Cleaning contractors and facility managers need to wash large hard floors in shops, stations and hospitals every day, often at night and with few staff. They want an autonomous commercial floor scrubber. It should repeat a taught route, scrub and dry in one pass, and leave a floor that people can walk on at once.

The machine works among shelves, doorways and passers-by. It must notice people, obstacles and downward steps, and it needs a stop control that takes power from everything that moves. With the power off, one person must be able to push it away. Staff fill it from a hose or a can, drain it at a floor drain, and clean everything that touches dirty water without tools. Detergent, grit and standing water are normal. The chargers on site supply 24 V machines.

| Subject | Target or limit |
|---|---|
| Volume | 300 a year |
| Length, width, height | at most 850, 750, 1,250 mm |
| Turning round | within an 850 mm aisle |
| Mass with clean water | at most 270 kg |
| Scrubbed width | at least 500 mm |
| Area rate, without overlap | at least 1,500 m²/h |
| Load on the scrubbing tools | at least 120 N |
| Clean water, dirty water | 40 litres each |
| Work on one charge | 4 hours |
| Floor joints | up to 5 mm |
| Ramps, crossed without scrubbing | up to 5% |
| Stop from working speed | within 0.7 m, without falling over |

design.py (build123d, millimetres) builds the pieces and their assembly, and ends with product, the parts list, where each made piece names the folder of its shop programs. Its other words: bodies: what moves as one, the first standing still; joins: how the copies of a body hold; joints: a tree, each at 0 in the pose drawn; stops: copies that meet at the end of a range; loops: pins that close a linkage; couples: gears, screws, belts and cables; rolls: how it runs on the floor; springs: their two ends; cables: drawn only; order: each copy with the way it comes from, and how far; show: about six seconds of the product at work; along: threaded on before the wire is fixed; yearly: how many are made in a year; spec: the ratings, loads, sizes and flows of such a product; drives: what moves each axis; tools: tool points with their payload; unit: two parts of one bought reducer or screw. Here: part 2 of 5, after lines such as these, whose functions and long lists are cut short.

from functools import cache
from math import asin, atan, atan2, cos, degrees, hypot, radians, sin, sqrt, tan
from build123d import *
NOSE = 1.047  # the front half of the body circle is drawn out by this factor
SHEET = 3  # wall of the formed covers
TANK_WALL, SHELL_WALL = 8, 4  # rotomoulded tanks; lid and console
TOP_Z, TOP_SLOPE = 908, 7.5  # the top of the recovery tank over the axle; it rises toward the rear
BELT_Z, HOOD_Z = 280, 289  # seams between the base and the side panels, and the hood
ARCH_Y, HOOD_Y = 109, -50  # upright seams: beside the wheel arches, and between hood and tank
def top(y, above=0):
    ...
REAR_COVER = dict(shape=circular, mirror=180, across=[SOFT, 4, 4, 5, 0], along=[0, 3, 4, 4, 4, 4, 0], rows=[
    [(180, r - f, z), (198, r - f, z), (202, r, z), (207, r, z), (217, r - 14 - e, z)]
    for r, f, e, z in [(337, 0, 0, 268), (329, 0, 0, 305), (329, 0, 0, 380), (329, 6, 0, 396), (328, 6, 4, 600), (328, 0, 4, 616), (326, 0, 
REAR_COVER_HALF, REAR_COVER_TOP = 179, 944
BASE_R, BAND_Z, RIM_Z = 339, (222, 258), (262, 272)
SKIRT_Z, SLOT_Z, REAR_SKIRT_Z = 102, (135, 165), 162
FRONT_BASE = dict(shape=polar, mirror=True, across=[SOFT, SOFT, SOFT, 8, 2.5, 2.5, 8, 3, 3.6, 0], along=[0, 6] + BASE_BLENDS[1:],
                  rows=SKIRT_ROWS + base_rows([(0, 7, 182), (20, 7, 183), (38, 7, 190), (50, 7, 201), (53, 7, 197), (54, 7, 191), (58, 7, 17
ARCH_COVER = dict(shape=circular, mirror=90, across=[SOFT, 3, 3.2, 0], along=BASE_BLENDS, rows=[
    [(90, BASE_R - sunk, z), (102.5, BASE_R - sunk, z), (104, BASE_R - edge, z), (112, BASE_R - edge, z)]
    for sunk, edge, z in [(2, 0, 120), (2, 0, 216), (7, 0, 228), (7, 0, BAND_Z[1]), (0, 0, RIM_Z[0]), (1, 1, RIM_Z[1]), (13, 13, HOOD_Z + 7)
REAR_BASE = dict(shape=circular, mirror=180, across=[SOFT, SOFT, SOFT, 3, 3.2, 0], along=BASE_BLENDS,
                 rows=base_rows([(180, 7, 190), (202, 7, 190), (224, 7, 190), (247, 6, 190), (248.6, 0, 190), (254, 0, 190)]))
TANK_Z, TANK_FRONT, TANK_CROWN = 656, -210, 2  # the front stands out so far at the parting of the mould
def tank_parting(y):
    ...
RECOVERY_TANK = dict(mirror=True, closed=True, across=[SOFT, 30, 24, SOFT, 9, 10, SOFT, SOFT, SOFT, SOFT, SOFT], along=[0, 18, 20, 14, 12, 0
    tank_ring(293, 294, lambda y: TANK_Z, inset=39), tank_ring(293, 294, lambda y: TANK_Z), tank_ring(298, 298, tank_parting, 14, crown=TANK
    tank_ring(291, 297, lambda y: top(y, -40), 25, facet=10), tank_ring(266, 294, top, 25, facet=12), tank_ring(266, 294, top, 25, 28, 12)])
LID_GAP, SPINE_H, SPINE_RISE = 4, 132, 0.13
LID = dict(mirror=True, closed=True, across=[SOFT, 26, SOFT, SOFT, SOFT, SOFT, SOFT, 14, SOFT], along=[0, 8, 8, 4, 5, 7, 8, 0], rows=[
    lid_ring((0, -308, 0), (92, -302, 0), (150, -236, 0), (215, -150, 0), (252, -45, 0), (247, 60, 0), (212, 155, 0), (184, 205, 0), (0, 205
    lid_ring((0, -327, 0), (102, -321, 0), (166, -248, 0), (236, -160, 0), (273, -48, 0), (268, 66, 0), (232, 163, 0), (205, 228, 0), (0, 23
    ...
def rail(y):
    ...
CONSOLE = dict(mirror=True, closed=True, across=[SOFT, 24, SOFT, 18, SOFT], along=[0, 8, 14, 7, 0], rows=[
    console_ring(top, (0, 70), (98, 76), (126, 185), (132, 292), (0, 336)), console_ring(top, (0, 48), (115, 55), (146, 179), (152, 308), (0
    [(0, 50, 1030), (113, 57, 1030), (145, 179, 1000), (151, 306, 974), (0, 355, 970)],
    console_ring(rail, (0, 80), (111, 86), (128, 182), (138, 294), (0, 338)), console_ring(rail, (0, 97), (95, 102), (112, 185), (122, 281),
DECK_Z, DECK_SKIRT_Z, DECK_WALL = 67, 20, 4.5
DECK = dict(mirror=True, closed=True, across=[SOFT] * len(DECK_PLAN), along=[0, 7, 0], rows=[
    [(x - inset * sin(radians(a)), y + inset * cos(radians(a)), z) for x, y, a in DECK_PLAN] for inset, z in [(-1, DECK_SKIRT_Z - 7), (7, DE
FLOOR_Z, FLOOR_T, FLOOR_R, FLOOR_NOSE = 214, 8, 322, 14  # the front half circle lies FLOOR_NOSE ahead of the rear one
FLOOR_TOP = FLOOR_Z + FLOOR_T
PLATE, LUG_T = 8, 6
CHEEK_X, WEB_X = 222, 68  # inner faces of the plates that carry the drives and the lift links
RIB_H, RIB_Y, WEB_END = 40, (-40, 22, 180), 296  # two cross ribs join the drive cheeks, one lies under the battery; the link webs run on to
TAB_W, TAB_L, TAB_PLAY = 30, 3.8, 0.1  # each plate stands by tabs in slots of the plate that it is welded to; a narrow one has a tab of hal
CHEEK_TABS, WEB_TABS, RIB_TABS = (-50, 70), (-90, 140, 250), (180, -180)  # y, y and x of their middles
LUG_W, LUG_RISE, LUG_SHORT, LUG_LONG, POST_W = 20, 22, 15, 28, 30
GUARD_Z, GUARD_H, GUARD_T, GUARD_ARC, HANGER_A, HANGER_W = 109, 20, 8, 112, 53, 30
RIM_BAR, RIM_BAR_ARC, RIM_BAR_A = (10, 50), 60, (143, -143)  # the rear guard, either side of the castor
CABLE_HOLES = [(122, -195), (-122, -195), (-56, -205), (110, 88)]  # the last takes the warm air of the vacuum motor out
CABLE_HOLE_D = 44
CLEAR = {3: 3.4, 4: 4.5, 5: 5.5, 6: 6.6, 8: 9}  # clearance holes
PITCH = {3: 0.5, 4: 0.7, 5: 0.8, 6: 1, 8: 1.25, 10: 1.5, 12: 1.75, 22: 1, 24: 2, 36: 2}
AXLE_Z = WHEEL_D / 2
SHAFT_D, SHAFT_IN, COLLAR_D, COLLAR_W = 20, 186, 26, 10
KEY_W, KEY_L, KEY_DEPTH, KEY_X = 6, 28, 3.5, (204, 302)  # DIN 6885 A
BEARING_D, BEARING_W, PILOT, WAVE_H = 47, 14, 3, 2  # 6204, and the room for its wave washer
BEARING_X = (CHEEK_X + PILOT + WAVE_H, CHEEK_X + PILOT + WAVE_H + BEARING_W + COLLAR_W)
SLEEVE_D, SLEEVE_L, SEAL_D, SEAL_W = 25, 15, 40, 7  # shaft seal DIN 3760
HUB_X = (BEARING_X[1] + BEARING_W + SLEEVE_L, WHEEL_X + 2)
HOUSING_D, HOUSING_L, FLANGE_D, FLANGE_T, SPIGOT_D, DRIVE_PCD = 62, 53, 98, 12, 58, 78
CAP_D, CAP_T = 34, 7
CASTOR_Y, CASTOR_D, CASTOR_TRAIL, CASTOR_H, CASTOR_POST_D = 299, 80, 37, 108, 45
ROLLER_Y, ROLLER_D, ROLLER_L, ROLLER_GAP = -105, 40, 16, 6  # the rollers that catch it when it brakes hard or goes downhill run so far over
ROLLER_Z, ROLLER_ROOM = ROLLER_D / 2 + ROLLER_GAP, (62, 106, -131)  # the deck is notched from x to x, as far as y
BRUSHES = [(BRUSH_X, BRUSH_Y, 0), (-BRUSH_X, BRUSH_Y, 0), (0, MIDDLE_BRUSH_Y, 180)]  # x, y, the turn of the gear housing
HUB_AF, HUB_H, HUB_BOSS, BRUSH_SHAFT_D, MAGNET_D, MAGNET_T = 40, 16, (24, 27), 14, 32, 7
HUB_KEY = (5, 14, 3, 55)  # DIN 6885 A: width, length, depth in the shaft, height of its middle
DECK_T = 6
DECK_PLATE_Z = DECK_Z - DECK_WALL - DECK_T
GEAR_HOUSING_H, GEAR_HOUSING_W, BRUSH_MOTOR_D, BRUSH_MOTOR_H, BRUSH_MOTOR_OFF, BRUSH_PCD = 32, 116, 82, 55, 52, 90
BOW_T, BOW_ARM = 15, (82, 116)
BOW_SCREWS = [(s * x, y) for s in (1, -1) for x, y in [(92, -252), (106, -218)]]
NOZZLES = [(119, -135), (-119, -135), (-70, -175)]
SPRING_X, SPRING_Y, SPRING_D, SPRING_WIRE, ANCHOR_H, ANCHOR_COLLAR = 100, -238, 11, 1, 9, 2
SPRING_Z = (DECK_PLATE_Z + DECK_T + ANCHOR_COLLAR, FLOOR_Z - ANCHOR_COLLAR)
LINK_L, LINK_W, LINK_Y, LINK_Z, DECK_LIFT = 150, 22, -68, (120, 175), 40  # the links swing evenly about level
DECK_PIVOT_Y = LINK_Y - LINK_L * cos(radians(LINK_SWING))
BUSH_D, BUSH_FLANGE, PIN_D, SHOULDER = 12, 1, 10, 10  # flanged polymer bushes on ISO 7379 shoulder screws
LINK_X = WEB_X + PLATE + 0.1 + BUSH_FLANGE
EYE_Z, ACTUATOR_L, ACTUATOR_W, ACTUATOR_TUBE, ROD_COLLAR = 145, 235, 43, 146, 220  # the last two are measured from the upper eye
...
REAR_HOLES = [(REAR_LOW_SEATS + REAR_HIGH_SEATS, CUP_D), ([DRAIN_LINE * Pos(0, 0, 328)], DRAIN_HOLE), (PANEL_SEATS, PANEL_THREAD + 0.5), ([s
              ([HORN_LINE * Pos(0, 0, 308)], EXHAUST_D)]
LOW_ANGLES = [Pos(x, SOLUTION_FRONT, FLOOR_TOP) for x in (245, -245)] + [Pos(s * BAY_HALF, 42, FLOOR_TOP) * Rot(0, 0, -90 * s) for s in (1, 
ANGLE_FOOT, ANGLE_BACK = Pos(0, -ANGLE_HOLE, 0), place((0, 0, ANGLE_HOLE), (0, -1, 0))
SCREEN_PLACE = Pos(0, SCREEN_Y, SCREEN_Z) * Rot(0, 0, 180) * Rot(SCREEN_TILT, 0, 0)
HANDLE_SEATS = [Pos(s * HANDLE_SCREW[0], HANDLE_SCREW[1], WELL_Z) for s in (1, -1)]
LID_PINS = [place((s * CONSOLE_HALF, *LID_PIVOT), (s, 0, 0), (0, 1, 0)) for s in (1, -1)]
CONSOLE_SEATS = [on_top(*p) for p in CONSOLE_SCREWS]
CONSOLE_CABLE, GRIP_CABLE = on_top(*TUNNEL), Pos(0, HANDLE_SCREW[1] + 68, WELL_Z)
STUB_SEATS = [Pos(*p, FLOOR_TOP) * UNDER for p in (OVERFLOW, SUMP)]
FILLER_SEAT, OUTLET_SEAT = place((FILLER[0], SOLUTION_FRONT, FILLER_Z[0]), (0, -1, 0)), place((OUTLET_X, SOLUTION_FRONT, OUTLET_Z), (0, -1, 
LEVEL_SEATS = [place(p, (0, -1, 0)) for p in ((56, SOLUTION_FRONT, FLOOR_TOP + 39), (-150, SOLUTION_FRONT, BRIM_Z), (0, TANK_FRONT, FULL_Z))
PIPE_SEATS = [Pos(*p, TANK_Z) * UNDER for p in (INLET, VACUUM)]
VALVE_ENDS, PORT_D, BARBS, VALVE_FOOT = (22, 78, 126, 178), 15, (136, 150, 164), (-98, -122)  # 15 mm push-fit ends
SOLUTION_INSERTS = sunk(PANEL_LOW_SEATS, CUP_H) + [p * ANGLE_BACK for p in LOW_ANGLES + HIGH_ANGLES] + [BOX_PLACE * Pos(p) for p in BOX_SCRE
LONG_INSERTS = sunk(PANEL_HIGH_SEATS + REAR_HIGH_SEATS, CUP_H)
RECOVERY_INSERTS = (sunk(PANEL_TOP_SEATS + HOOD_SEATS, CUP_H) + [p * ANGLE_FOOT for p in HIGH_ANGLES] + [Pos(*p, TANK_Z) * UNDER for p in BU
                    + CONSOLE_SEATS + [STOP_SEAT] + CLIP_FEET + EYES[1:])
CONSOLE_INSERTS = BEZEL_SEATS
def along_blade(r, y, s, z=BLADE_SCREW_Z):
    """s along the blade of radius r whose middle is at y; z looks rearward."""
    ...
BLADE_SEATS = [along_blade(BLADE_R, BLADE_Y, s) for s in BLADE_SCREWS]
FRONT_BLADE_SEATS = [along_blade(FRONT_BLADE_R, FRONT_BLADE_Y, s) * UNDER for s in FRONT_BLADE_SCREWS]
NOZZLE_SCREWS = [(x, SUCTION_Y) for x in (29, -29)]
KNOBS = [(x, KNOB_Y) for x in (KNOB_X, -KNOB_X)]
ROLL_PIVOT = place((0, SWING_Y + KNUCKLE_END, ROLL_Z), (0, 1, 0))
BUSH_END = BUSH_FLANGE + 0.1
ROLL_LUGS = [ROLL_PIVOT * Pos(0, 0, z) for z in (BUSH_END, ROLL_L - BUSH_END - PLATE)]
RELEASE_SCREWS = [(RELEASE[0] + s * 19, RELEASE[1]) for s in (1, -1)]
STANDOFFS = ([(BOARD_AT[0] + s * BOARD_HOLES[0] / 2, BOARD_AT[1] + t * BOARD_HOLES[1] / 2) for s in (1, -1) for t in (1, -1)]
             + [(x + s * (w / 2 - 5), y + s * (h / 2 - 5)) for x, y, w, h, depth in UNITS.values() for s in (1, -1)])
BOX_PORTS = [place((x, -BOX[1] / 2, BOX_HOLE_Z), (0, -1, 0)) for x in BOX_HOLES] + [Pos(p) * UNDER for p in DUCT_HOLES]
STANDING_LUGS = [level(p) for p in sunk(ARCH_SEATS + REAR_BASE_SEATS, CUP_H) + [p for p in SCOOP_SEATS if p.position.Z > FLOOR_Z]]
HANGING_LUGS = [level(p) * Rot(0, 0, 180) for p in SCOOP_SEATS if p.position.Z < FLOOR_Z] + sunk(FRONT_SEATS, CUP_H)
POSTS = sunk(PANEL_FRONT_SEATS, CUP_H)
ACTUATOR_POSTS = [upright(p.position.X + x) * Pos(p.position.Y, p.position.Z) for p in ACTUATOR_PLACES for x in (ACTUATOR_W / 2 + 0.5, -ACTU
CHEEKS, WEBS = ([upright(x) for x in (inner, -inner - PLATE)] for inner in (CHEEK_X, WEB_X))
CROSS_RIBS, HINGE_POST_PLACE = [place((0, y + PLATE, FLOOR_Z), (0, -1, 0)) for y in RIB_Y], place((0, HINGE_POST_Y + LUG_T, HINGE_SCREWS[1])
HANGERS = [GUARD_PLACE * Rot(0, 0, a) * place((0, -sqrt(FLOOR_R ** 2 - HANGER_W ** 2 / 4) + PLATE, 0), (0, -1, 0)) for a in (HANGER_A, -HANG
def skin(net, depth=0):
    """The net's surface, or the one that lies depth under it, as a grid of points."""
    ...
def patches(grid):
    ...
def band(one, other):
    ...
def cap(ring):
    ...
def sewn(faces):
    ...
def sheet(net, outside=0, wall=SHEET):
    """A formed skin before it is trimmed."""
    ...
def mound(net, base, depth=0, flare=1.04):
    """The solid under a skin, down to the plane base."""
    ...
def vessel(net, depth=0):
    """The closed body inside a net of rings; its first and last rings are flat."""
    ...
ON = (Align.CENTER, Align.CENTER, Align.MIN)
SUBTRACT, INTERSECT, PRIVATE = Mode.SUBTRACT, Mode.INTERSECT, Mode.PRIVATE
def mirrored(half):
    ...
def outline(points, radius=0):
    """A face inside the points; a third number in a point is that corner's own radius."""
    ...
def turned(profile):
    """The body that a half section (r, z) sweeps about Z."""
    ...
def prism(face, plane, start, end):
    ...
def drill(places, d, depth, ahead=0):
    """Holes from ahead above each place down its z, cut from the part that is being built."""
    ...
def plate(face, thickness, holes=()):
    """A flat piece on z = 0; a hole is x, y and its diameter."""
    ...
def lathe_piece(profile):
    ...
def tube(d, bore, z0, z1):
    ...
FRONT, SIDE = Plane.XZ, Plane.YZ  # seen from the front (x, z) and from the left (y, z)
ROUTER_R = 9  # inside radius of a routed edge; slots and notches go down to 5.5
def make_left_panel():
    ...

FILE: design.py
def make_right_panel():
    return mirror(make_left_panel(), Plane.YZ)


def make_rear_cover():
    with BuildPart() as cover:
        add(sheet(REAR_COVER))
        with Locations((0, 300, BELT_Z + 1)):
            Box(2 * REAR_COVER_HALF, 200, REAR_COVER_TOP - BELT_Z - 1, align=ON, mode=INTERSECT)
        for places, d in REAR_HOLES:
            drill(places, d, 12, 10)
    return cover.part


BASE_PLANE = FRONT.offset(40)


def sonar_pocket(depth):
    """The sunken field round a pair of ultrasonic sensors, with its floor on z = -depth."""
    grow, rise = depth * 0.35, depth * 0.5
    rim = lambda out, up, z: Pos(0, 0, z) * outline([(s * (x + out), y + k * v) for s, k, x, y, v in [(1, -1, 28, -11.5, out), (1, 1, 36, 11.5, up), (-1, 1, 36, 11.5, up), (-1, -1, 28, -11.5, out)]], 5 + out / 3).outer_wire()
    return Solid.make_loft([rim(grow, rise, -depth), rim(grow + 10, rise + 6, 8 - depth)], ruled=True)


def front_base_body(depth):
    return mound(FRONT_BASE, BASE_PLANE, depth, 1.15).cut(*(p * sonar_pocket(depth) for p in SONAR_FLOORS))


def front_base_outline():
    half = [(BASE_R + 10, SKIRT_Z), (BASE_R + 10, BELT_Z), (238, BELT_Z, ROUTER_R), (211, HOOD_Z - 1, 0), (HINGE_L / 2 + 3, HOOD_Z - 1), (HINGE_L / 2 + 3, HINGE_Z - 13, 5.5)]
    return outline(half + [(-x, *rest) for x, *rest in half[::-1]])


def slot_outline():
    return outline([(s * SLOT_END[k], SLOT_Z[k], r) for s, k, r in [(1, 0, 5.5), (1, 1, 12), (-1, 1, 12), (-1, 0, 5.5)]])


def scoop_outline(grow):
    """A screw scoop seen from the front, about its screw; it is open toward +x."""
    h = SCOOP_H / 2 + grow
    return outline([(-h, -h, h - 0.5), (40, -h, 0), (40, h, 0), (-h, h, h - 0.5)])


def make_front_base():
    # The cover ends square at the arch cover, which takes over the narrow wedge in front of the wheel
    edge, slot, scoop = front_base_outline(), slot_outline(), scoop_outline(SCOOP_WALL + 0.1)
    with BuildPart() as cover:
        add(front_base_body(0))
        add(front_base_body(SHEET), mode=SUBTRACT)
        add(prism(edge, FRONT, ARCH_Y + 1, 400), mode=INTERSECT)
        add(prism(slot, FRONT, 150, 400), mode=SUBTRACT)
        add([prism(scoop, Plane(p), 0, 100) for p in SCOOP_SEATS], mode=SUBTRACT)
        drill(FRONT_SEATS, CUP_D, 8, 5)
        drill(SONAR_SEATS[:6], SONAR_D, 8, 2)
    return cover.part


def arch_outline():
    """Seen from the side: a leg each side of the wheel."""
    with BuildSketch() as shape:
        add(outline([(-ARCH_Y + 1, SKIRT_Z + 32), (ARCH_Y - 1, SKIRT_Z + 32), (ARCH_Y - 1, BELT_Z), (-ARCH_Y + 1, BELT_Z)]))
        with Locations((0, AXLE_Z)):
            Circle(ARCH_R, mode=SUBTRACT)
    return shape.sketch.face()


def make_arch_cover():
    edge = arch_outline()
    with BuildPart() as cover:
        add(sheet(ARCH_COVER))
        add(prism(edge, SIDE, 280, 400), mode=INTERSECT)
        drill(ARCH_SEATS[:2], CUP_D, 8, 4)
        drill(SONAR_SEATS[6:8], SONAR_D, 8, 2)
    return cover.part


def make_rear_base():
    with BuildPart() as cover:
        add(sheet(REAR_BASE))
        with Locations((0, ARCH_Y + 1, REAR_SKIRT_Z)):
            Box(800, 300, BELT_Z - REAR_SKIRT_Z, align=(Align.CENTER, Align.MIN, Align.MIN), mode=INTERSECT)
        drill(REAR_BASE_SEATS, CUP_D, 8, 4)
    return cover.part


def deck_windows():
    """Where the lugs pass through the deck housing."""
    return [Pos(s * (WEB_X + PLATE / 2), DECK_PIVOT_Y - 8) * RectangleRounded(PLATE + 8, 62, 5.5, mode=PRIVATE).face() for s in (1, -1)]


def bow_notches():
    """Where the bow's arms pass through the skirt, at the height of the notches' ends."""
    return [Pos(s * sum(BOW_ARM) / 2, -280, DECK_PLATE_Z + 1) * RectangleRounded(BOW_ARM[1] - BOW_ARM[0] + 4, 56, 5.5, mode=PRIVATE).face() for s in (1, -1)]


def roller_rooms():
    """Where the feet of the link webs and their rollers stand in the back of the deck"""
    return [rectangle(s * ROLLER_ROOM[0], ROLLER_ROOM[2], s * ROLLER_ROOM[1], -70, 8) for s in (1, -1)]


def deck_holes(shaft, screw, nozzle, bow, anchor):
    shafts = [(x, y, shaft) for x, y, turn in BRUSHES] + [(x + u, y + v, screw) for x, y, turn in BRUSHES for u, v in ring(BRUSH_PCD, 4)]
    return shafts + [(*p, nozzle) for p in NOZZLES] + [(*p, bow) for p in BOW_SCREWS] + [(s * SPRING_X, SPRING_Y, anchor) for s in (1, -1)]


DECK_HOUSING_HOLES = deck_holes(25, 7, 13, 7, 15)
DECK_PLAY = 0.06  # the flat of a formed shell stays thicker than its skirt


def make_deck_housing():
    outer, inner, windows, notches, rooms = skin(DECK, DECK_PLAY), skin(DECK, DECK_WALL), deck_windows(), bow_notches(), roller_rooms()
    with BuildPart() as housing:
        add(sewn(patches(outer) + patches(inner) + [cap(outer[-1]), cap(inner[-1])] + band(outer[0], inner[0])))
        split(bisect_by=Plane.XY.offset(DECK_SKIRT_Z))
        add([prism(n, Plane.XY, -60, 0) for n in notches], mode=SUBTRACT)
        add([prism(w, Plane.XY, DECK_Z - 6, DECK_Z + 2) for w in windows] + [prism(room, Plane.XY, 0, DECK_Z + 2) for room in rooms], mode=SUBTRACT)
        for x, y, d in DECK_HOUSING_HOLES:
            drill([Pos(x, y, DECK_Z)], d, DECK_WALL + 1, 1)
    return housing.part


# ---------------------------------------------------------------- Rotomoulded pieces, polyethylene
# Every insert sits in a blind boss, which forms round a pin that is drawn before the mould opens: no screw passes through a tank's wall.
CORE_R = 4.5  # each pin ends round, under the insert


def cores(places, section, deep, depth, ahead=6, end_r=0):
    """The pins, or with a depth the skin that forms round them."""
    pin = prism(offset(section, depth, mode=PRIVATE).face() if depth else section, Plane.XY, -deep - depth, ahead)
    if depth + end_r:
        pin = pin.fillet(depth + end_r, pin.edges().group_by(Axis.Z)[0])
    return [p * pin for p in places]


def insert_cores(places, length, depth):
    return cores(places, disc(INSERT_D), length + CORE_R, depth, end_r=CORE_R)


def disc(d):
    return Face(Wire.make_circle(d / 2))


def solution_body(depth):
    bosses = insert_cores(SOLUTION_INSERTS, INSERT_L, depth)
    with BuildPart() as body:
        with BuildSketch(Plane.XY.offset(FLOOR_TOP + depth)) as plan:
            Circle(SOLUTION_R - depth)
            with Locations((0, (SOLUTION_FRONT + LEG_END) / 2)):
                Rectangle(800, LEG_END - SOLUTION_FRONT - 2 * depth, mode=INTERSECT)
            with Locations((0, BAY_Y - depth + 200)):
                RectangleRounded(2 * (BAY_HALF + depth), 400, 12 + depth, mode=SUBTRACT)
            fillet([v for v in plan.vertices() if not SOLUTION_FRONT + 20 < v.Y < LEG_END - 20], TANK_EDGE + 3 - depth)
        extrude(amount=TANK_Z - FLOOR_TOP - 2 * depth)
        fillet(body.edges().group_by(Axis.Z)[0] + body.edges().group_by(Axis.Z)[-1], TANK_EDGE - depth)
        with BuildSketch(FRONT.offset(-BAY_Y - 20)):
            with Locations((0, BOX_Z - DUCT_DROP)):
                SlotOverall(DUCT_H + 2 * depth, DUCT_W + 2 * depth, rotation=90)
        extrude(amount=BAY_Y - SOLUTION_FRONT + 40, mode=SUBTRACT)
        add(bosses, mode=SUBTRACT)
    return body.part


SOLUTION_PORTS = [([FILLER_SEAT], GROMMET_D), ([OUTLET_SEAT] + LEVEL_SEATS[:2], STEM_HOLE), (STUB_SEATS, STUB_D)]
RECOVERY_PORTS = [(PIPE_SEATS, GROMMET_D), ([DRAIN_SEAT], PIPE_D), (LEVEL_SEATS[2:], STEM_HOLE)]
CONSOLE_PORTS = [([CONSOLE_CABLE * UNDER], 22), ([GRIP_CABLE], 8), ([p * UNDER for p in CONSOLE_SEATS], CONSOLE_HOLE), (HANDLE_SEATS, CLEAR[6])]
LID_BARREL, LID_HEAD, LID_COLLAR, LID_KEY_D = (-18, 15), (19, 34), (-14, -8), 5  # about the console's side
LID_KEYS = [Pos(s * LID_PIN_D[0] / 2, 0) for s in (1, -1)]
BARREL_BORES = [([p * q for p in LID_PINS for q in LID_KEYS], LID_KEY_D), (LID_PINS, LID_PIN_D[0])]
LID_SOCKETS, LID_VENT_D = [p * Pos(0, 0, LID_HEAD[0]) * UNDER for p in LID_PINS], 5
LID_EYES, LID_EYE_D, LID_EYE_L = [p * Pos(0, 0, 75) for p in LID_PINS], 12, 28  # in the outside of each ear: a punch drives the hinge out through it


def make_solution_tank():  # 40 litres to the full switch
    outer, inner = solution_body(0), solution_body(TANK_WALL)
    with BuildPart() as tank:
        add(outer)
        add(inner, mode=SUBTRACT)
        for places, d in SOLUTION_PORTS:
            drill(places, d, TANK_WALL + 2, 2)
    return tank.part


MOUTH_Y = (MOUTH[0][1] + MOUTH[-1][1]) / 2


def mouth_outline(grow=0):
    """On the tank's top, about its middle."""
    face = outline([(x, y - MOUTH_Y) for x, y in mirrored(MOUTH)], 20)
    return offset(face, grow, mode=PRIVATE).face() if grow else face


MOUTH_PLACE = on_top(0, MOUTH_Y)


def recovery_body(depth):
    """The tunnel narrows from both ends to the parting of the mould."""
    end, waist = (d / 2 + depth for d in TUNNEL_D)
    tunnel = Pos(*TUNNEL) * turned([(0, TANK_Z - 5), (end, TANK_Z - 5), (waist, tank_parting(TUNNEL[1])), (end, top(TUNNEL[1], 10)), (0, top(TUNNEL[1], 10))])
    pins = insert_cores(RECOVERY_INSERTS, INSERT_L, depth) + insert_cores(LONG_INSERTS, LONG_INSERT_L, depth)
    return vessel(RECOVERY_TANK, depth).cut(tunnel, *pins)


def make_recovery_tank():
    outer, inner, mouth = recovery_body(0), recovery_body(TANK_WALL), prism(mouth_outline(), Plane(MOUTH_PLACE), -10, 2)
    with BuildPart() as tank:
        add(outer)
        add(inner, mode=SUBTRACT)
        add(mouth, mode=SUBTRACT)
        for places, d in RECOVERY_PORTS:
            drill(places, d, TANK_WALL + 2, 2)
    return tank.part


def lid_notch(depth):
    """The room for the console, undercut so that the lid swings past it."""
    notch = offset(outline(mirrored(NOTCH), 12), depth, mode=PRIVATE).face() if depth else outline(mirrored(NOTCH), 12)
    return Solid.extrude(Pos(0, -200 * NOTCH_LEAN, NOTCH_Z - 200) * notch, (0, 260 * NOTCH_LEAN, 260))


def lid_dome(depth):
    """With the hollow for the label in its spine."""
    floor = Plane(Pos(0, 0, top(0, LID_GAP + SPINE_H) - LABEL_SINK[0]) * Rot(degrees(atan(tan(radians(TOP_SLOPE)) + SPINE_RISE)) - LABEL_SINK[1], 0, 0))
    rim = lambda out, z: floor.offset(z) * offset(outline(mirrored(LABEL), 6), out, mode=PRIVATE).face().outer_wire()
    land = Plane(Pos(0, NOTCH[0][1], LAND_Z) * Rot(-LAND_SLOPE, 0, 0)).offset(-depth)
    return vessel(LID, depth).cut(Solid.make_loft([rim(0.1 + depth * 0.4, -depth), rim(22 + depth * 0.4, 24 - depth)], ruled=True)).split(land, Keep.BOTTOM)


def lid_cores(depth):
    """Hexagonal sockets for the heads of the hinges"""
    return cores(LID_SOCKETS, hexagon(LID_PIN_D[1]), LID_HEAD[1] - LID_HEAD[0], depth)


def lid_body(depth):
    return lid_dome(depth).cut(lid_notch(depth)).cut(*lid_cores(depth))


def make_lid():
    outer, inner = lid_body(0), lid_body(SHELL_WALL)
    with BuildPart() as lid:
        add(outer)
        add(inner, mode=SUBTRACT)
        drill(LID_SOCKETS, LID_VENT_D, LID_HEAD[1] - LID_HEAD[0] + SHELL_WALL + 1)
        drill(LID_EYES, LID_EYE_D, LID_EYE_L)
    return lid.part


def rail_facet(depth):
    """What two slopes take off the inner edge of the left rail."""
    tip, crest, tail = (Vector(x, y, rail(y)) for x, y in RAIL_FACET)
    foot = Vector(WELL_HALF, crest.Y, crest.Z - RAIL_SINK)
    wedge = Solid.make_box(45, 222, 130, Plane((WELL_HALF - 5, 100, WELL_Z + 4)))
    for a, b in ((crest, tip), (tail, crest)):
        wedge = wedge.split(Plane(foot, z_dir=(b - foot).cross(a - foot)).offset(-depth), Keep.TOP)
    return wedge


def hinge_boss(depth):
    """Its flanks slope, and it runs down to the console's foot so that it leaves the mould."""
    (y, z), r = LID_PIVOT, HINGE_BOSS - depth * tan(radians(45 - BOSS_SLOPE / 2))
    face = SIDE.offset(CONSOLE_HALF + LID_BARREL[1] - depth) * outline([(y - r, z - 80, 0), (y + r, z - 80, 0), (y + r, z + r, r - 1), (y - r, z + r, r - 1)])
    boss = extrude(face, 28, dir=(-1, 0, 0), taper=-BOSS_SLOPE, mode=PRIVATE).solid().split(Plane(on_top(0, 0, 0.5 + depth)), Keep.TOP)
    return boss.fillet(7 - depth, boss.edges().group_by(Axis.X)[-1])


def console_body(depth):
    """The console less the face for the screen and the well for the handle."""
    slope = Plane(SCREEN_PLACE)
    head, foot = slope.from_local_coords((0, 120, 0)), slope.from_local_coords((0, -96, 0))
    profile = outline([(head.Y, head.Z, 0), (foot.Y, foot.Z, 12), (foot.Y + 4, WELL_Z, 6), (380, WELL_Z, 0), (380, 1130, 0), (head.Y, 1130, 0)])
    well = prism(offset(profile, depth, mode=PRIVATE).face() if depth else profile, SIDE, -WELL_HALF - depth, WELL_HALF + depth)
    if depth:
        well = well.fillet(depth - 0.2, well.edges().group_by(Axis.X)[0] + well.edges().group_by(Axis.X)[-1])
    sockets = insert_cores(CONSOLE_INSERTS, INSERT_L, depth) + cores(LID_PINS, disc(LID_PIN_D[0]), 0, depth, LID_BARREL[1] + 1)
    facet, boss = rail_facet(depth), hinge_boss(depth)
    return vessel(CONSOLE, depth).fuse(boss, mirror(boss, SIDE, mode=PRIVATE)).cut(well).cut(facet, mirror(facet, SIDE, mode=PRIVATE)).cut(*sockets)


def screen_window():
    return outline([(s * (SCREEN_BODY[0] / 2 + 3), t * (SCREEN_BODY[1] / 2 + 3)) for s, t in [(1, 1), (-1, 1), (-1, -1), (1, -1)]], 8)


def make_console():
    outer, inner, window = console_body(0), console_body(SHELL_WALL), prism(screen_window(), Plane(SCREEN_PLACE), -8, 1)
    with BuildPart() as console:
        add(outer)
        add(inner, mode=SUBTRACT)
        add(window, mode=SUBTRACT)
        for places, d in CONSOLE_PORTS:
            drill(places, d, 10, 3)
        for places, d in BARREL_BORES:
            drill(places, d, 1 - LID_BARREL[0], LID_BARREL[1] + 1)
    return console.part


# ---------------------------------------------------------------- Chassis, welded steel plate
def rectangle(x0, y0, x1, y1, r=0):
    return outline([(x0, y0), (x1, y0), (x1, y1), (x0, y1)], r)


def tapped(places, d, depth):
    """Blind threads, with the drilled hole that runs on under them."""
    drill(places, d, depth, 1)
    drill(places, round(d - PITCH[d], 1), depth + 3 * PITCH[d])


def shaped(face, more=(), less=()):
    """The face with its tabs, less its slots."""
    with BuildSketch(mode=PRIVATE) as shape:
        add([face, *more])
        if less:
            add(list(less), mode=SUBTRACT)
    return shape.sketch.face()


def tab(x, y, width, toward):
    """On a level edge at y; toward is 1 for up and -1 for down."""
    return rectangle(x - width / 2, y, x + width / 2, y + toward * TAB_L)

def tab_slot(p, x, width, thickness, along=0, across=0):
    """In plan, for the tab at x of the upright plate at p. Near an edge it runs out so far along or across that plate."""
    u, w = (x - width / 2 - TAB_PLAY + min(along, 0), x + width / 2 + TAB_PLAY + max(along, 0)), (min(across, 0) - TAB_PLAY, thickness + TAB_PLAY + max(across, 0))
    return outline([tuple((p * Pos(u[i], 0, w[j])).position)[:2] for i, j in ((0, 0), (1, 0), (1, 1), (0, 1))])


HINGE_POST_W, RUN_OUT = 72, 30
FLOOR_TAPS = [(*tuple((p * ANGLE_FOOT).position)[:2], 6) for p in LOW_ANGLES] + [(*p, 6) for p in [(SPRING_X, SPRING_Y), (-SPRING_X, SPRING_Y), VALVE_FOOT] + RELEASE_SCREWS]
FLOOR_DRILLS = [(x, LIDAR_Y + y, CLEAR[5]) for x, y in LIDAR_SCREWS] + [(p.position.X, p.position.Y, CLEAR[8]) for p in GATE_POSTS]


def floor_slots():
    radial, scoops = sunk(STANDING_LUGS[:-2] + HANGING_LUGS[2:], LUG_T), sunk(STANDING_LUGS[-2:], LUG_T)
    return ([tab_slot(p, y, TAB_W, PLATE) for plates, tabs in ((CHEEKS, CHEEK_TABS), (WEBS, WEB_TABS), (CROSS_RIBS, RIB_TABS)) for p in plates for y in tabs]
            + [tab_slot(p, 0, LUG_W / 2, LUG_T, across=RUN_OUT) for p in radial] + [tab_slot(p, 0, LUG_W / 2, LUG_T, along=s * RUN_OUT) for p, s in zip(scoops, (1, -1))]
            + [tab_slot(p, 0, POST_W / 2, LUG_T, across=RUN_OUT) for p in sunk(POSTS, LUG_T)] + [tab_slot(p, 0, HANGER_W / 2, PLATE, across=RUN_OUT) for p in HANGERS]
            + [tab_slot(p, 0, POST_W / 2, LUG_T) for p in ACTUATOR_POSTS] + [tab_slot(HINGE_POST_PLACE, 0, HINGE_POST_W / 2, LUG_T)])


def make_floor_plate():
    slots, post_r = floor_slots(), CASTOR_POST_D / 2 + TAB_PLAY
    with BuildSketch() as plan:
        with Locations((0, -FLOOR_NOSE / 2)):
            SlotCenterToCenter(FLOOR_NOSE, 2 * FLOOR_R, rotation=90)
        for (x, y, turn), (middle, length) in zip(ACTUATORS, ACTUATOR_WAYS):
            with Locations(Pos(x, y) * Rot(0, 0, turn) * Pos(0, middle)):
                RectangleRounded(ACTUATOR_W + 1, length, 4, mode=SUBTRACT)
        with Locations((0, CASTOR_Y + RUN_OUT / 2)):
            SlotCenterToCenter(RUN_OUT, 2 * post_r, rotation=90, mode=SUBTRACT)
        add(slots, mode=SUBTRACT)
    ways = [(*p, CABLE_HOLE_D) for p in CABLE_HOLES + [OVERFLOW, SUMP]] + [(*HOSE_HOLE, HOSE_HOLE_D)] + [(x, CRADLE_Y + y, JIG_D) for x, y in CRADLE_PINS]
    return plate(plan.sketch, FLOOR_T, FLOOR_TAPS + FLOOR_DRILLS + ways)


def make_cross_rib():
    """About the middle of its top edge; it is halved with the link webs."""
    halvings = [rectangle(s * (WEB_X - TAB_PLAY), -RIB_H, s * (WEB_X + PLATE + TAB_PLAY), -RIB_H / 2) for s in (1, -1)]
    return plate(shaped(rectangle(-CHEEK_X, -RIB_H, CHEEK_X, 0), [tab(x, 0, TAB_W, 1) for x in RIB_TABS], halvings), PLATE)


def make_drive_cheek():
    """About the axle; the squeegee's lift pin is drawn out through the small hole."""
    rise = FLOOR_Z - AXLE_Z
    shape = outline([(-50, -50, 49.5), (50, -50, 49.5), (100, 20, 30), (100, rise, 0), (-80, rise, 0), (-80, rise - 8, 6), (-50, 82, 20)])
    return plate(shaped(shape, [tab(y, rise, TAB_W, 1) for y in CHEEK_TABS]), PLATE, [(0, 0, SPIGOT_D + 0.4), (SQUEEGEE_EYE[1], EYE_Z - AXLE_Z, 20)] + [(*p, CLEAR[8]) for p in ring(DRIVE_PCD, 4)])


WEB_TAPS = [(0, z - FLOOR_Z, 8) for z in LINK_Z] + [(YOKE_Y - LINK_Y, YOKE_Z - FLOOR_Z, 8), (ROLLER_Y - LINK_Y, ROLLER_Z - FLOOR_Z, 10)]


def make_link_web():
    """About its top edge, over the pivots. Its toe carries the roller."""
    foot, (y, z, _), end = YOKE_Z - FLOOR_Z - 13, WEB_TAPS[-1], WEB_END - LINK_Y
    halvings = [rectangle(rib - LINK_Y - TAB_PLAY, -RIB_H / 2 - 2 * TAB_PLAY, rib - LINK_Y + PLATE + TAB_PLAY, 0) for rib in RIB_Y]
    shape = outline([(-52, 0, 0), (-52, -12, 6), (-14, -36, 20), (-14, z + 40, 20), (y - 14, z + 8, 12), (y - 14, z - 14, 13), (y + 18, z - 14, 20), (y + 44, foot, 20), (38, foot, 12), (38, foot + 25, 8),
                     (16, foot + 42, 20), (16, -56, 20), (50, -RIB_H, 40), (end, -RIB_H, 10), (end, 0, 0)])
    return plate(shaped(shape, [tab(y - LINK_Y, 0, TAB_W, 1) for y in WEB_TABS], halvings), PLATE, WEB_TAPS)


LUG_TAP, POST_EYE = [(0, 0, 6)], [(0, 0, LIFT_PIN_HOLE)]


def make_hanging_lug():
    """It hangs by either end."""
    return plate(shaped(rectangle(-LUG_W / 2, -LUG_SHORT, LUG_W / 2, LUG_LONG), [tab(0, -LUG_SHORT, LUG_W / 2, -1), tab(0, LUG_LONG, LUG_W / 2, 1)]), LUG_T, LUG_TAP)


def post_outline(width, below, above):
    return outline([(-width / 2, -below, 0), (width / 2, -below, 0), (width / 2, above), (-width / 2, above)], 8)


def post(width, below, above, holes, thickness=LUG_T):
    """A plate that stands on another by its tab, about its holes."""
    return plate(shaped(post_outline(width, below, above), [tab(0, -below, width / 2, -1)]), thickness, holes)


def make_cover_lug():
    return post(LUG_W, LUG_RISE, 15, LUG_TAP)


def make_panel_post():
    return post(POST_W, POST_Z - FLOOR_TOP, 15, LUG_TAP)


def make_actuator_post():
    return post(POST_W, EYE_Z + ACTUATOR_L - FLOOR_TOP, 15, POST_EYE)


HINGE_POST_TAPS = [(s * HINGE_SCREWS[0], 0, 6) for s in (1, -1)]


def make_hinge_post():
    return post(HINGE_POST_W, HINGE_SCREWS[1] - FLOOR_TOP, 14, HINGE_POST_TAPS)


def make_guard_hanger():
    return plate(shaped(rectangle(-HANGER_W / 2, 0, HANGER_W / 2, FLOOR_Z - GUARD_Z), [tab(0, FLOOR_Z - GUARD_Z, HANGER_W / 2, 1)]), PLATE)


def rolled_bar(inside, thickness, height, arc):
    """Flat bar rolled about Z, its middle toward -y."""
    with BuildPart() as bar:
        with BuildSketch(Plane.XZ.rotated((0, 0, -90 - arc / 2))):
            add(rectangle(inside, 0, inside + thickness, height))
        revolve(axis=Axis.Z, revolution_arc=arc)
    return bar.part


def make_guard_ring():
    return rolled_bar(FLOOR_R, GUARD_T, GUARD_H, GUARD_ARC)


def make_rear_guard():
    return rolled_bar(FLOOR_R - RIM_BAR[0], *RIM_BAR, RIM_BAR_ARC)


CASTOR_POST_L, CASTOR_STEM, CASTOR_THREAD = FLOOR_TOP - CASTOR_H, 25, 29  # it ends flush with the top of the floor plate


def make_castor_post():
    with BuildPart() as piece:
        Cylinder(CASTOR_POST_D / 2, CASTOR_POST_L, align=ON)
        tapped([UNDER], 12, CASTOR_THREAD)
    return piece.part


# ---------------------------------------------------------------- Axle
LEAD = 0.5  # lead-in chamfers
HOUSING_OUTSIDE = [(SPIGOT_D / 2 - LEAD, LEAD), (SPIGOT_D / 2, 2 * LEAD), (SPIGOT_D / 2, PLATE), (FLANGE_D / 2 - LEAD, PLATE), (FLANGE_D / 2, PLATE + LEAD),
                   (FLANGE_D / 2, PLATE + FLANGE_T - LEAD), (FLANGE_D / 2 - LEAD, PLATE + FLANGE_T), (HOUSING_D / 2, PLATE + FLANGE_T), (HOUSING_D / 2, HOUSING_L - 1), (HOUSING_D / 2 - 1, HOUSING_L)]
HOUSING_SHOULDER, BEARING_SEAT = BEARING_X[1] + BEARING_W - CHEEK_X, BEARING_D + 0.02  # H7: the outer rings slide in, and the wave washer holds them to the shoulder
HOUSING_INSIDE = [(BEARING_D / 2 + LEAD, LEAD), (BEARING_SEAT / 2, 2 * LEAD), (BEARING_SEAT / 2, HOUSING_SHOULDER), (SEAL_D / 2, HOUSING_SHOULDER),
                  (SEAL_D / 2, HOUSING_L - LEAD), (SEAL_D / 2 + LEAD, HOUSING_L)]


def make_bearing_housing():
    with BuildPart() as housing:
        add(lathe_piece(HOUSING_OUTSIDE + HOUSING_INSIDE[::-1]))
        drill([Pos(*p, PLATE + FLANGE_T) for p in ring(DRIVE_PCD, 4)], CLEAR[8], FLANGE_T)
    return housing.part


SHAFT_L, COLLAR_Z, SHAFT_THREAD = HUB_X[1] - 1 - SHAFT_IN, BEARING_X[0] + BEARING_W - SHAFT_IN, 20
JOURNAL_D = SHAFT_D + 0.01  # k5
SHAFT_OUTSIDE = [(SHAFT_D / 2 - 1, 0), (JOURNAL_D / 2, 1), (JOURNAL_D / 2, COLLAR_Z), (COLLAR_D / 2, COLLAR_Z), (COLLAR_D / 2, COLLAR_Z + COLLAR_W),
                 (JOURNAL_D / 2, COLLAR_Z + COLLAR_W), (JOURNAL_D / 2, SHAFT_L - 1), (SHAFT_D / 2 - 1, SHAFT_L)]


def keyway(z, radius, width, length, depth):
    """The place of a parallel key's underside, on the +y side of a shaft along z, and its outline."""
    return place((0, radius - depth, z), (0, 1, 0), (0, 0, 1)), SlotOverall(length, width, mode=PRIVATE).face()


def make_axle_shaft():
    seats = [keyway(x - SHAFT_IN, SHAFT_D / 2, KEY_W, KEY_L, KEY_DEPTH) for x in KEY_X]
    with BuildPart() as shaft:
        add(lathe_piece([(0, 0)] + SHAFT_OUTSIDE + [(0, SHAFT_L)]))
        add([prism(slot, Plane(p), 0, KEY_W) for p, slot in seats], mode=SUBTRACT)
        tapped([Pos(0, 0, SHAFT_L)], 8, SHAFT_THREAD)
    return shaft.part


SLEEVE_BORE = SHAFT_D + 0.05
SLEEVE_OUTSIDE = [(SLEEVE_D / 2 - LEAD, 0), (SLEEVE_D / 2, LEAD), (SLEEVE_D / 2, SLEEVE_L - LEAD), (SLEEVE_D / 2 - LEAD, SLEEVE_L)]


def make_seal_sleeve():
    return lathe_piece([(SLEEVE_BORE / 2, 0)] + SLEEVE_OUTSIDE + [(SLEEVE_BORE / 2, SLEEVE_L)])


CAP_OUTSIDE = [(CAP_D / 2, 0), (CAP_D / 2, CAP_T - 4), (CAP_D / 2 - 4, CAP_T)]


def make_hub_cap():
    return lathe_piece([(CLEAR[8] / 2, 0)] + CAP_OUTSIDE + [(CLEAR[8] / 2, CAP_T)])


# ---------------------------------------------------------------- Brush deck
DECK_PLATE_HOLES = deck_holes(HUB_BOSS[0] + 2, CLEAR[6], 8, CLEAR[6], 6)
DECK_PLATE_TAPS = [(*p, 8) for p in NOZZLES] + [(s * SPRING_X, SPRING_Y, 6) for s in (1, -1)]


DECK_LUG_TAB = -10


def make_deck_plate():
    half = [(66, -273, 150), (128, -253, 60), (275, -237, 82), (275, -62, 80), (156, -62, 50), (108, -109, 20)]
    slots = [tab_slot(p, DECK_PIVOT_Y + DECK_LUG_TAB, TAB_W, PLATE) for p in WEBS]
    return plate(shaped(outline(half + [(-x, y, r) for x, y, r in half[::-1]]), less=slots + roller_rooms()), DECK_T, DECK_PLATE_HOLES)


LUG_FOOT = DECK_PLATE_Z + DECK_T
DECK_LUG_TAPS = [(0, z - DECK_LIFT / 2 - LUG_FOOT, 8) for z in LINK_Z]
DECK_LUG_EYE = (DECK_EYE_Y - DECK_PIVOT_Y, EYE_Z - LUG_FOOT, LIFT_PIN_HOLE)


def make_deck_lug():
    high = DECK_LUG_TAPS[1][1] + 13
    return plate(shaped(outline([(-36, 0, 0), (16, 0, 0), (13, high, 12), (-38, high, 12)]), [tab(DECK_LUG_TAB, 0, TAB_W, -1)]), PLATE, DECK_LUG_TAPS + [DECK_LUG_EYE])


LINK_BORES = [(0, 0, BUSH_D), (-LINK_L, 0, BUSH_D)]


def make_lift_link():
    return plate(Pos(-LINK_L / 2, 0) * SlotCenterToCenter(LINK_L, LINK_W, mode=PRIVATE).face(), PLATE, LINK_BORES)


BOW_EDGE = 3


def bow_face():
    inner, outer = BOW_ARM
    half = [(inner, -204, 8), (outer, -204, 8), (outer, -290, 6), (152, -292, 6), (152, -308, 8), (122, -326, 150), (61, -347, 200)]
    back = [(56, -314, 100), (inner, -298, 8)]
    flip = lambda points: [(-x, y, r) for x, y, r in points[::-1]]
    return outline([(0, -326, 120)] + back + half + [(0, -353, 250)] + flip(back + half))


def make_bow():
    shape = bow_face()
    with BuildPart() as bow:
        extrude(shape, BOW_T, dir=(0, 0, 1))
        fillet(bow.edges().group_by(Axis.Z)[-1], BOW_EDGE)
        drill([Pos(*p, BOW_T) for p in BOW_SCREWS], 6, BOW_T)
    return bow.part


HUB_BORE, MAGNET_SEAT = BRUSH_SHAFT_D + 0.03, MAGNET_D + 0.2
HUB_KEYWAY = BRUSH_SHAFT_D / 2 + 2.3


def make_brush_hub():
    with BuildPart() as hub:
        with BuildSketch():
            RegularPolygon(HUB_AF / 2, 6, major_radius=False)
        extrude(amount=HUB_H)
        Cylinder(HUB_BOSS[0] / 2, HUB_BOSS[1], align=ON)
        Cylinder(HUB_BORE / 2, HUB_BOSS[1], align=ON, mode=SUBTRACT)
        Cylinder(MAGNET_SEAT / 2, MAGNET_T, align=ON, mode=SUBTRACT)
        Box(HUB_KEYWAY, HUB_KEY[0], HUB_BOSS[1], align=(Align.MIN, Align.CENTER, Align.MIN), mode=SUBTRACT)
    return hub.part


def make_deck_spring():
    """The envelope of its coils and hooks"""
    return lathe_piece(tube(SPRING_D, SPRING_D - 2 * SPRING_WIRE, 0, SPRING_Z[1] - SPRING_Z[0]))


PIN_PLAY, PIN_END = 0.5, 3  # each clip stands so far off its lug, which leaves room for the pull of the welds


def pin_end(name):
    """From one end inward, past the groove for a DIN 6799 8 clip."""
    r, inner = LIFT_PIN_D / 2, PIN_GRIPS[name] / 2 + PIN_PLAY
    outer = inner + CLIP_T + 0.05
    return [(r - 1, outer + PIN_END), (r, outer + PIN_END - 1), (r, outer), (CLIP_GROOVE / 2, outer), (CLIP_GROOVE / 2, inner), (r, inner)]


def pin(name):
    half = [(0, pin_end(name)[0][1])] + pin_end(name)
    return lathe_piece(half + [(r, -z) for r, z in half[::-1]])


def make_actuator_pin():
    return pin("Actuator pin")


def make_deck_lift_pin():
    return pin("Deck lift pin")


def make_squeegee_lift_pin():
    return pin("Squeegee lift pin")


# ---------------------------------------------------------------- Squeegee
YOKE_BORES = [(0, 0, BUSH_D), (SQUEEGEE_EYE[1] - YOKE_Y, EYE_Z - YOKE_Z, LIFT_PIN_HOLE)]


def make_yoke_side():
    """About its pivot; it dips under the traction motor. The fork at its end stops the swing and the roll of the swing bar."""
    outer, swing, roll = LINK_X + PLATE, radians(SQUEEGEE_SWING), radians(SQUEEGEE_ROLL)
    root = SWING_Y + (WING_Y - SWING_Y) / cos(swing) - outer * tan(swing) - YOKE_Y
    low, high = (ROLL_Z + (z - ROLL_Z) / cos(roll) + s * outer * tan(roll) - YOKE_Z for s, z in ((-1, BODY_Z[1]), (1, BODY_Z[1] + PLATE)))
    shape = outline([(-11, -13, 11), (118, -13, 30), (166, 10, 4), (166, low, 2), (root, low, 0), (root, high, 0), (166, high, 2), (166, 46, 4), (133, 54, 12), (133, 120, 12), (103, 120, 12), (103, 30, 20),
                     (93, 7, 12), (18, 7, 10), (8, 11, 10), (-11, 11, 10.5)])
    y, half, z = YOKE_TAB[0] - YOKE_Y, YOKE_TAB[1] / 2 + TAB_PLAY, YOKE_TOP - YOKE_Z
    return plate(shaped(shape, less=[rectangle(y - half, z - PLATE - TAB_PLAY, y + half, z + TAB_PLAY)]), PLATE, YOKE_BORES)


YOKE_BASE_TAPS = [(0, 0, 10)]


def make_yoke_base():
    y, half = YOKE_TAB[0] - SWING_Y, YOKE_TAB[1] / 2
    tabs = rectangle(-LINK_X - TAB_L, y - half, LINK_X + TAB_L, y + half)
    return plate(shaped(rectangle(-LINK_X, YOKE_BASE_Y[0] - SWING_Y, LINK_X, YOKE_BASE_Y[1] - SWING_Y), [tabs]), PLATE, YOKE_BASE_TAPS)


KNUCKLE_H, KNUCKLE_THREAD, ROLL_BORE = SWING_L - SWING_PLAY - 2 * BUSH_END, 19, [(0, 0, KNUCKLE_BORE)]
KNUCKLE_TAP = Pos(0, -SWING_Y, -BODY_Z[1]) * ROLL_PIVOT


def make_knuckle():
    """About the foot of its upright bore. The squeegee swings about that bore, and rolls on the screw in its end."""
    with BuildPart() as knuckle:
        with Locations((0, KNUCKLE_END - KNUCKLE[1] / 2)):
            Box(*KNUCKLE, KNUCKLE_H, align=ON)
        drill([Pos(0, 0, KNUCKLE_H)], KNUCKLE_BORE, KNUCKLE_H)
        tapped([KNUCKLE_TAP], 10, KNUCKLE_THREAD)
    return knuckle.part


def make_roll_lug():
    return post(POST_W, POST_W / 2, POST_W / 2, ROLL_BORE, PLATE)


def make_swing_bar():
    """The slots for the knobs are open to the rear: a squeegee that snags is pulled off, and bends nothing."""
    (x, y), tongue, end = GUIDE, ROLL_LUGS[0].position.Y, KNOB_Y + 15
    half = [(24, tongue, 3), (34, WING_Y, 10), (x + 16, WING_Y, 14), (x + 16, y + 16, 14), (90, y + 24, 20), (82, end, 6), (42, end, 5), (42, 136, 14)]
    slots = ([tab_slot(p, 0, POST_W / 2, PLATE) for p in ROLL_LUGS]
             + [Pos(u, v + RUN_OUT / 2) * SlotCenterToCenter(RUN_OUT, CLEAR[8], rotation=90, mode=PRIVATE).face() for u, v in KNOBS])
    return plate(Pos(0, -SWING_Y) * shaped(outline(half + [(-u, v, r) for u, v, r in half[::-1]]), less=slots), PLATE, [(s * x, y - SWING_Y, CLEAR[8]) for s in (1, -1)])


def make_squeegee_spring():
    """The envelope of its coils"""
    return lathe_piece(tube(PRESS_D, PRESS_D - 2 * PRESS_WIRE, 0, ROD_COLLAR - ACTUATOR_TUBE))


BODY_HOME = Pos(0, -SUCTION_Y, -BODY_Z[0])
BODY_H, BLADE_THREAD, KNOB_THREAD = BODY_Z[1] - BODY_Z[0], 10, 18


def squeegee_face():
    with BuildSketch() as plan:
        with Locations((0, BLADE_Y - BLADE_R - SUCTION_Y)):
            Circle(BLADE_R)
        with Locations((0, FRONT_BLADE_Y - FRONT_BLADE_R - SUCTION_Y)):
            Circle(FRONT_BLADE_R, mode=SUBTRACT)
        Rectangle(2 * BODY_HALF, 200, mode=INTERSECT)
    return plan.sketch.face()


def make_squeegee_body():
    shape = squeegee_face()
    with BuildPart() as body:
        extrude(shape, BODY_H, dir=(0, 0, 1))
        Cylinder(SUCTION_BORE / 2, BODY_H, align=ON, mode=SUBTRACT)
        tapped([BODY_HOME * p for p in BLADE_SEATS + FRONT_BLADE_SEATS], 5, BLADE_THREAD)
        tapped([BODY_HOME * Pos(*p, BODY_Z[1]) for p in NOZZLE_SCREWS], 5, BLADE_THREAD + 2)
        tapped([BODY_HOME * Pos(*p, BODY_Z[1]) for p in KNOBS], 8, KNOB_THREAD)
    return body.part


# Strips on the squeegee: inner radius, thickness, half width, bottom, top; then the radius of the body's face, its y and the screws along it
STRIPS = {"Rear blade": (BLADE_R, BLADE_T, SQUEEGEE_W / 2, 0, BLADE_H, BLADE_R, BLADE_Y, BLADE_SCREWS),
          "Rear strap": (BLADE_R + BLADE_T, STRAP_T, BODY_HALF, BLADE_SCREW_Z - STRAP_H / 2, BLADE_SCREW_Z + STRAP_H / 2, BLADE_R, BLADE_Y, BLADE_SCREWS),
          "Front blade": (FRONT_BLADE_R - FRONT_BLADE_T, FRONT_BLADE_T, BODY_HALF, 0, BODY_Z[1] - 1, FRONT_BLADE_R, FRONT_BLADE_Y, FRONT_BLADE_SCREWS),
          "Front strap": (FRONT_BLADE_R - FRONT_BLADE_T - STRAP_T, STRAP_T, BODY_HALF - 10, BLADE_SCREW_Z - STRAP_H / 2, BLADE_SCREW_Z + STRAP_H / 2, FRONT_BLADE_R, FRONT_BLADE_Y, FRONT_BLADE_SCREWS)}
BLADE_NOTCHES = [NOTCH_PITCH * (k - 4.5) for k in range(10)]


def strip(name, notches=()):
    """About the middle of the body's face, at floor level."""
    r, t, half, bottom, high, face_r, _, screws = STRIPS[name]
    arc = 2 * degrees(asin(half / (r + t)))
    with BuildPart() as piece:
        with BuildSketch(Plane(Pos(0, -face_r) * Rot(0, 0, 90 - arc / 2) * Location(Plane.XZ))):
            add(rectangle(r, bottom, r + t, high))
        revolve(axis=Axis((0, -face_r, 0), (0, 0, 1)), revolution_arc=arc)
        drill([along_blade(face_r, 0, s) for s in screws], CLEAR[5], 10, 10)
        for s in notches:
            with Locations(along_blade(face_r, 0, s, 0)):
                Box(NOTCH_SIZE[0], 2 * NOTCH_SIZE[1], 20, mode=SUBTRACT)
    return piece.part


def make_rear_blade():
    return strip("Rear blade")


def make_rear_strap():
    return strip("Rear strap")


def make_front_blade():
    return strip("Front blade", BLADE_NOTCHES)


def make_front_strap():
    return strip("Front strap")


NOZZLE_FLANGE = (74, 44, 6)


def make_suction_nozzle():
    lean = Rot(SUCTION_TILT, 0, 0)
    with BuildPart() as nozzle:
        with Locations(lean):
            Cylinder(SUCTION_D / 2, 2 * NOZZLE_L)
        split(bisect_by=Plane.XY)
        with BuildSketch():
            RectangleRounded(*NOZZLE_FLANGE[:2], 12)
        extrude(amount=NOZZLE_FLANGE[2])
        drill([lean], SUCTION_BORE - 2, 20, NOZZLE_L)
        drill([Pos(x, 0, NOZZLE_FLANGE[2]) for x, y in NOZZLE_SCREWS], CLEAR[5], NOZZLE_FLANGE[2])
    return nozzle.part


# ---------------------------------------------------------------- Tank fittings, battery cradle and electronics box
def angle_section(foot, back, t):
    """About its outer corner, bent to an inside radius of its thickness."""
    return outline([(0, 0, 2 * t), (0, back), (-t, back), (-t, t, t), (-foot, t), (-foot, 0)])


def make_tank_angle():
    with BuildPart() as angle:
        with BuildSketch(SIDE):
            add(angle_section(ANGLE_LEG, ANGLE_LEG, ANGLE_T))
        extrude(amount=ANGLE_W / 2, both=True)
        drill([ANGLE_FOOT, ANGLE_BACK], ANGLE_BORE, 1, ANGLE_T + 1)
    return angle.part


def make_tank_pipe():
    return lathe_piece(tube(PIPE_D, PIPE_D - 2 * PIPE_WALL, 0, PIPE_Z[1] - PIPE_Z[0]))


FILLER_IN = 14  # how far it reaches into the tank
FILLER_RUN = (SOLUTION_FRONT + FILLER_IN - FILLER[1], FILLER_Z[1] - FILLER_Z[0])


def make_filler_pipe():
    with BuildPart() as pipe:
        with BuildLine() as path:
            FilletPolyline((0, FILLER_RUN[0], 0), (0, 0, 0), (0, 0, FILLER_RUN[1]), radius=FILLER_R)
        with BuildSketch(Plane.XZ.offset(-FILLER_RUN[0])):
            Circle(PIPE_D / 2)
            Circle(PIPE_D / 2 - PIPE_WALL, mode=SUBTRACT)
        sweep(path=path.wire())
    return pipe.part


def make_overflow_pipe():
    """Welded into the floor of the solution tank; what is filled in too much runs out under the chassis."""
    return lathe_piece(tube(STUB_D, STUB_D - 2 * PIPE_WALL, 0, OVERFLOW_Z - STUB_Z))


def funnel_body(depth):
    """About the top of the filler pipe."""
    x0, y0, x1, y1 = FUNNEL
    r, lean = PIPE_D / 2 - PIPE_WALL - FUNNEL_PLAY - depth, tan(radians(DRAFT))
    rim = lambda z, by: Pos(0, 0, z) * rectangle(x0 + by, y0 + by, x1 - by, y1 - by, 18 - by).outer_wire()
    with BuildPart() as body:
        add(Solid.make_loft([rim(2 + depth, depth + (FUNNEL_H - 2 - depth) * lean), rim(FUNNEL_H, depth)], ruled=True))
        add(Solid.make_cone(r - FUNNEL_STEM * lean / 1.8, r, FUNNEL_STEM + 3 + depth, Plane.XY.offset(depth - FUNNEL_STEM)) if depth else
            turned([(0, -FUNNEL_STEM), (r - 0.2, -FUNNEL_STEM), (r, 3), (0, 3)]))
        fillet(body.faces().filter_by(Plane.XY).sort_by(Axis.Z)[1].edges(), CORNER_R)
    return body.part


def closed_funnel():
    return funnel_body(0) - funnel_body(MOULDED_WALL)


FUNNEL_FOOT, FUNNEL_BORE = Pos(0, 0, -FUNNEL_STEM) * UNDER, 30


def make_filler_funnel():
    """It takes a hose or a can under the open lid."""
    body = closed_funnel()
    with BuildPart() as funnel:
        add(body)
        drill([FUNNEL_FOOT], FUNNEL_BORE, MOULDED_WALL + 1, 1)
    return funnel.part


BASKET_WALL, BASKET_RIM = 2.4, BASKET_TOP - SPOUT_Z
BASKET_EYE = place((0, 0, (PIPE_D - BASKET_EYE_D) / 2), (0, 1, 0))


def basket_body(depth):
    w, l, h = BASKET
    with BuildPart() as body:
        with BuildSketch(Plane.XY.offset(BASKET_RIM)):
            add(rectangle(depth - w / 2, depth - l, w / 2 - depth, -depth, 10 - depth))
        extrude(amount=depth - h, taper=DRAFT)
        fillet(body.edges().group_by(Axis.Z)[0], CORNER_R + BASKET_WALL - depth)
    return body.part


def slotted_basket():
    outer, inner = basket_body(0), basket_body(BASKET_WALL)
    with BuildPart() as basket:
        add(outer)
        add(inner, mode=SUBTRACT)
        with BuildSketch(Plane.XY.offset(BASKET_RIM - BASKET[2])):
            with Locations((0, -BASKET[1] / 2)), GridLocations(8, 36, 10, 2):
                SlotOverall(28, 3, rotation=90)
        extrude(amount=BASKET_WALL, mode=SUBTRACT)
    return basket.part


def make_debris_basket():
    """About the spout. Its rear wall hangs behind the spout's bead, and lifts off for emptying."""
    body = slotted_basket()
    with BuildPart() as basket:
        add(body)
        drill([BASKET_EYE], BASKET_EYE_D, 5, 1)
    return basket.part


def make_battery_gate():
    """About the middle of its foot."""
    return plate(post_outline(TRAY_L, 0, TRAY_H), TRAY_T, [(*p, CLEAR[8]) for p in GATE_SCREWS])


GATE_TAPS = [(UNDER, 8, GATE_THREAD), (GATE_POST_TAP, 6, 10)]


def make_gate_post():
    """Screwed down from under the floor plate; the rear cover is screwed to its back."""
    with BuildPart() as piece:
        Box(GATE_POST, GATE_POST, GATE_POST_H, align=ON)
        for p, d, depth in GATE_TAPS:
            tapped([p], d, depth)
    return piece.part


def channel(width, height, plane, length):
    """A folded U, bent to an inside radius of its thickness; its back lies on the plane's x axis."""
    t = BOX_T
    half = [(width / 2, 0, 2 * t), (width / 2, height), (width / 2 - t, height), (width / 2 - t, t, t)]
    return prism(outline(half + [(-x, *rest) for x, *rest in half[::-1]]), plane, -length / 2, length / 2)


CRADLE_FOOT = 150


def make_battery_cradle():
    with BuildPart() as cradle:
        with BuildSketch(SIDE):
            add(angle_section(CRADLE_FOOT, TRAY_H, TRAY_T))
        extrude(amount=TRAY_L / 2, both=True)
        drill([Pos(x, -y, TRAY_T) for x, y in CRADLE_PINS], JIG_D, TRAY_T)
    return cradle.part


BOX_RELIEF = BOX_R + BOX_T + 1
STANDOFF_D, BOX_SEAM = 4.2, 0.2  # the top and the bottom lap over the ends of the sides; seams and corners are filled with sealant


def make_electronics_box():
    w, h, depth = BOX
    sides = [block(s * (w / 2 - BOX_T), BOX_T + BOX_SEAM - h / 2, BOX_RELIEF, s * w / 2, h / 2 - BOX_T - BOX_SEAM, depth) for s in (1, -1)]
    ends = [block(-w / 2, s * (h / 2 - BOX_T), BOX_RELIEF, w / 2, s * h / 2, depth) for s in (1, -1)]
    with BuildPart() as box:
        add(channel(w, depth, FRONT, h - 2 * BOX_RELIEF))
        add(channel(h, depth, SIDE, w - 2 * BOX_RELIEF))
        add(sides + ends)
        drill([Pos(p) for p in BOX_SCREWS], CUP_HOLE, 1, 3)
        drill([Pos(p) for p in STANDOFFS], STANDOFF_D, 1, 3)
        drill(BOX_PORTS, BOX_HOLE_D, 3, 1)
    return box.part

COVER_W, COVER_H = BOX[0] + 2 * BOX_SEAL, BOX[1] + 2 * (BOX_T + BOX_SEAL)


def make_box_cover():
    """It has no vents: the box gives its heat to the air and to the water behind it."""
    with BuildPart() as cover:
        add(channel(COVER_H, BOX_COVER_LIP, SIDE, COVER_W))
        drill([Pos(p) for p in BOX_SCREWS], CLEAR[6], 1, 3)
    return cover.part


def make_function_board():
    return plate(rectangle(-BOARD[0] / 2, -BOARD[1] / 2, BOARD[0] / 2, BOARD[1] / 2), BOARD[2], [(s * BOARD_HOLES[0] / 2, t * BOARD_HOLES[1] / 2, 3.2) for s in (1, -1) for t in (1, -1)])


# ---------------------------------------------------------------- Fittings on the covers
CUP_R = CUP_D / 2 - 0.05
CUP_OUTSIDE = [(CUP_R, 0), (CUP_R, -3), (CUP_R - 0.3, -CUP_H)]


def cup_body():
    return turned([(0, CUP_FLOOR - CUP_H), (CUP_R - 2.3, CUP_FLOOR - CUP_H), (CUP_R - 2, 0)] + CUP_OUTSIDE + [(0, -CUP_H)])


def make_screw_cup():
    with BuildPart() as cup:
        add(cup_body())
        drill([Pos()], CUP_HOLE, CUP_H)
    return cup.part


SCOOP_FLOOR, SCOOP_L = 3, 60
DRAFT, MOULDED_WALL, CORNER_R = 1, 2.5, 1.25  # the last rounds the inside corners of the mouldings


def scoop_face():
    """The band of the front base, about a scoop's screw."""
    return prism(Pos(-SCOOP_X, SCOOP_Y) * Ellipse(BAND_R + 1, (BAND_R + 1) * NOSE, mode=PRIVATE).face(), FRONT, -60, 60)
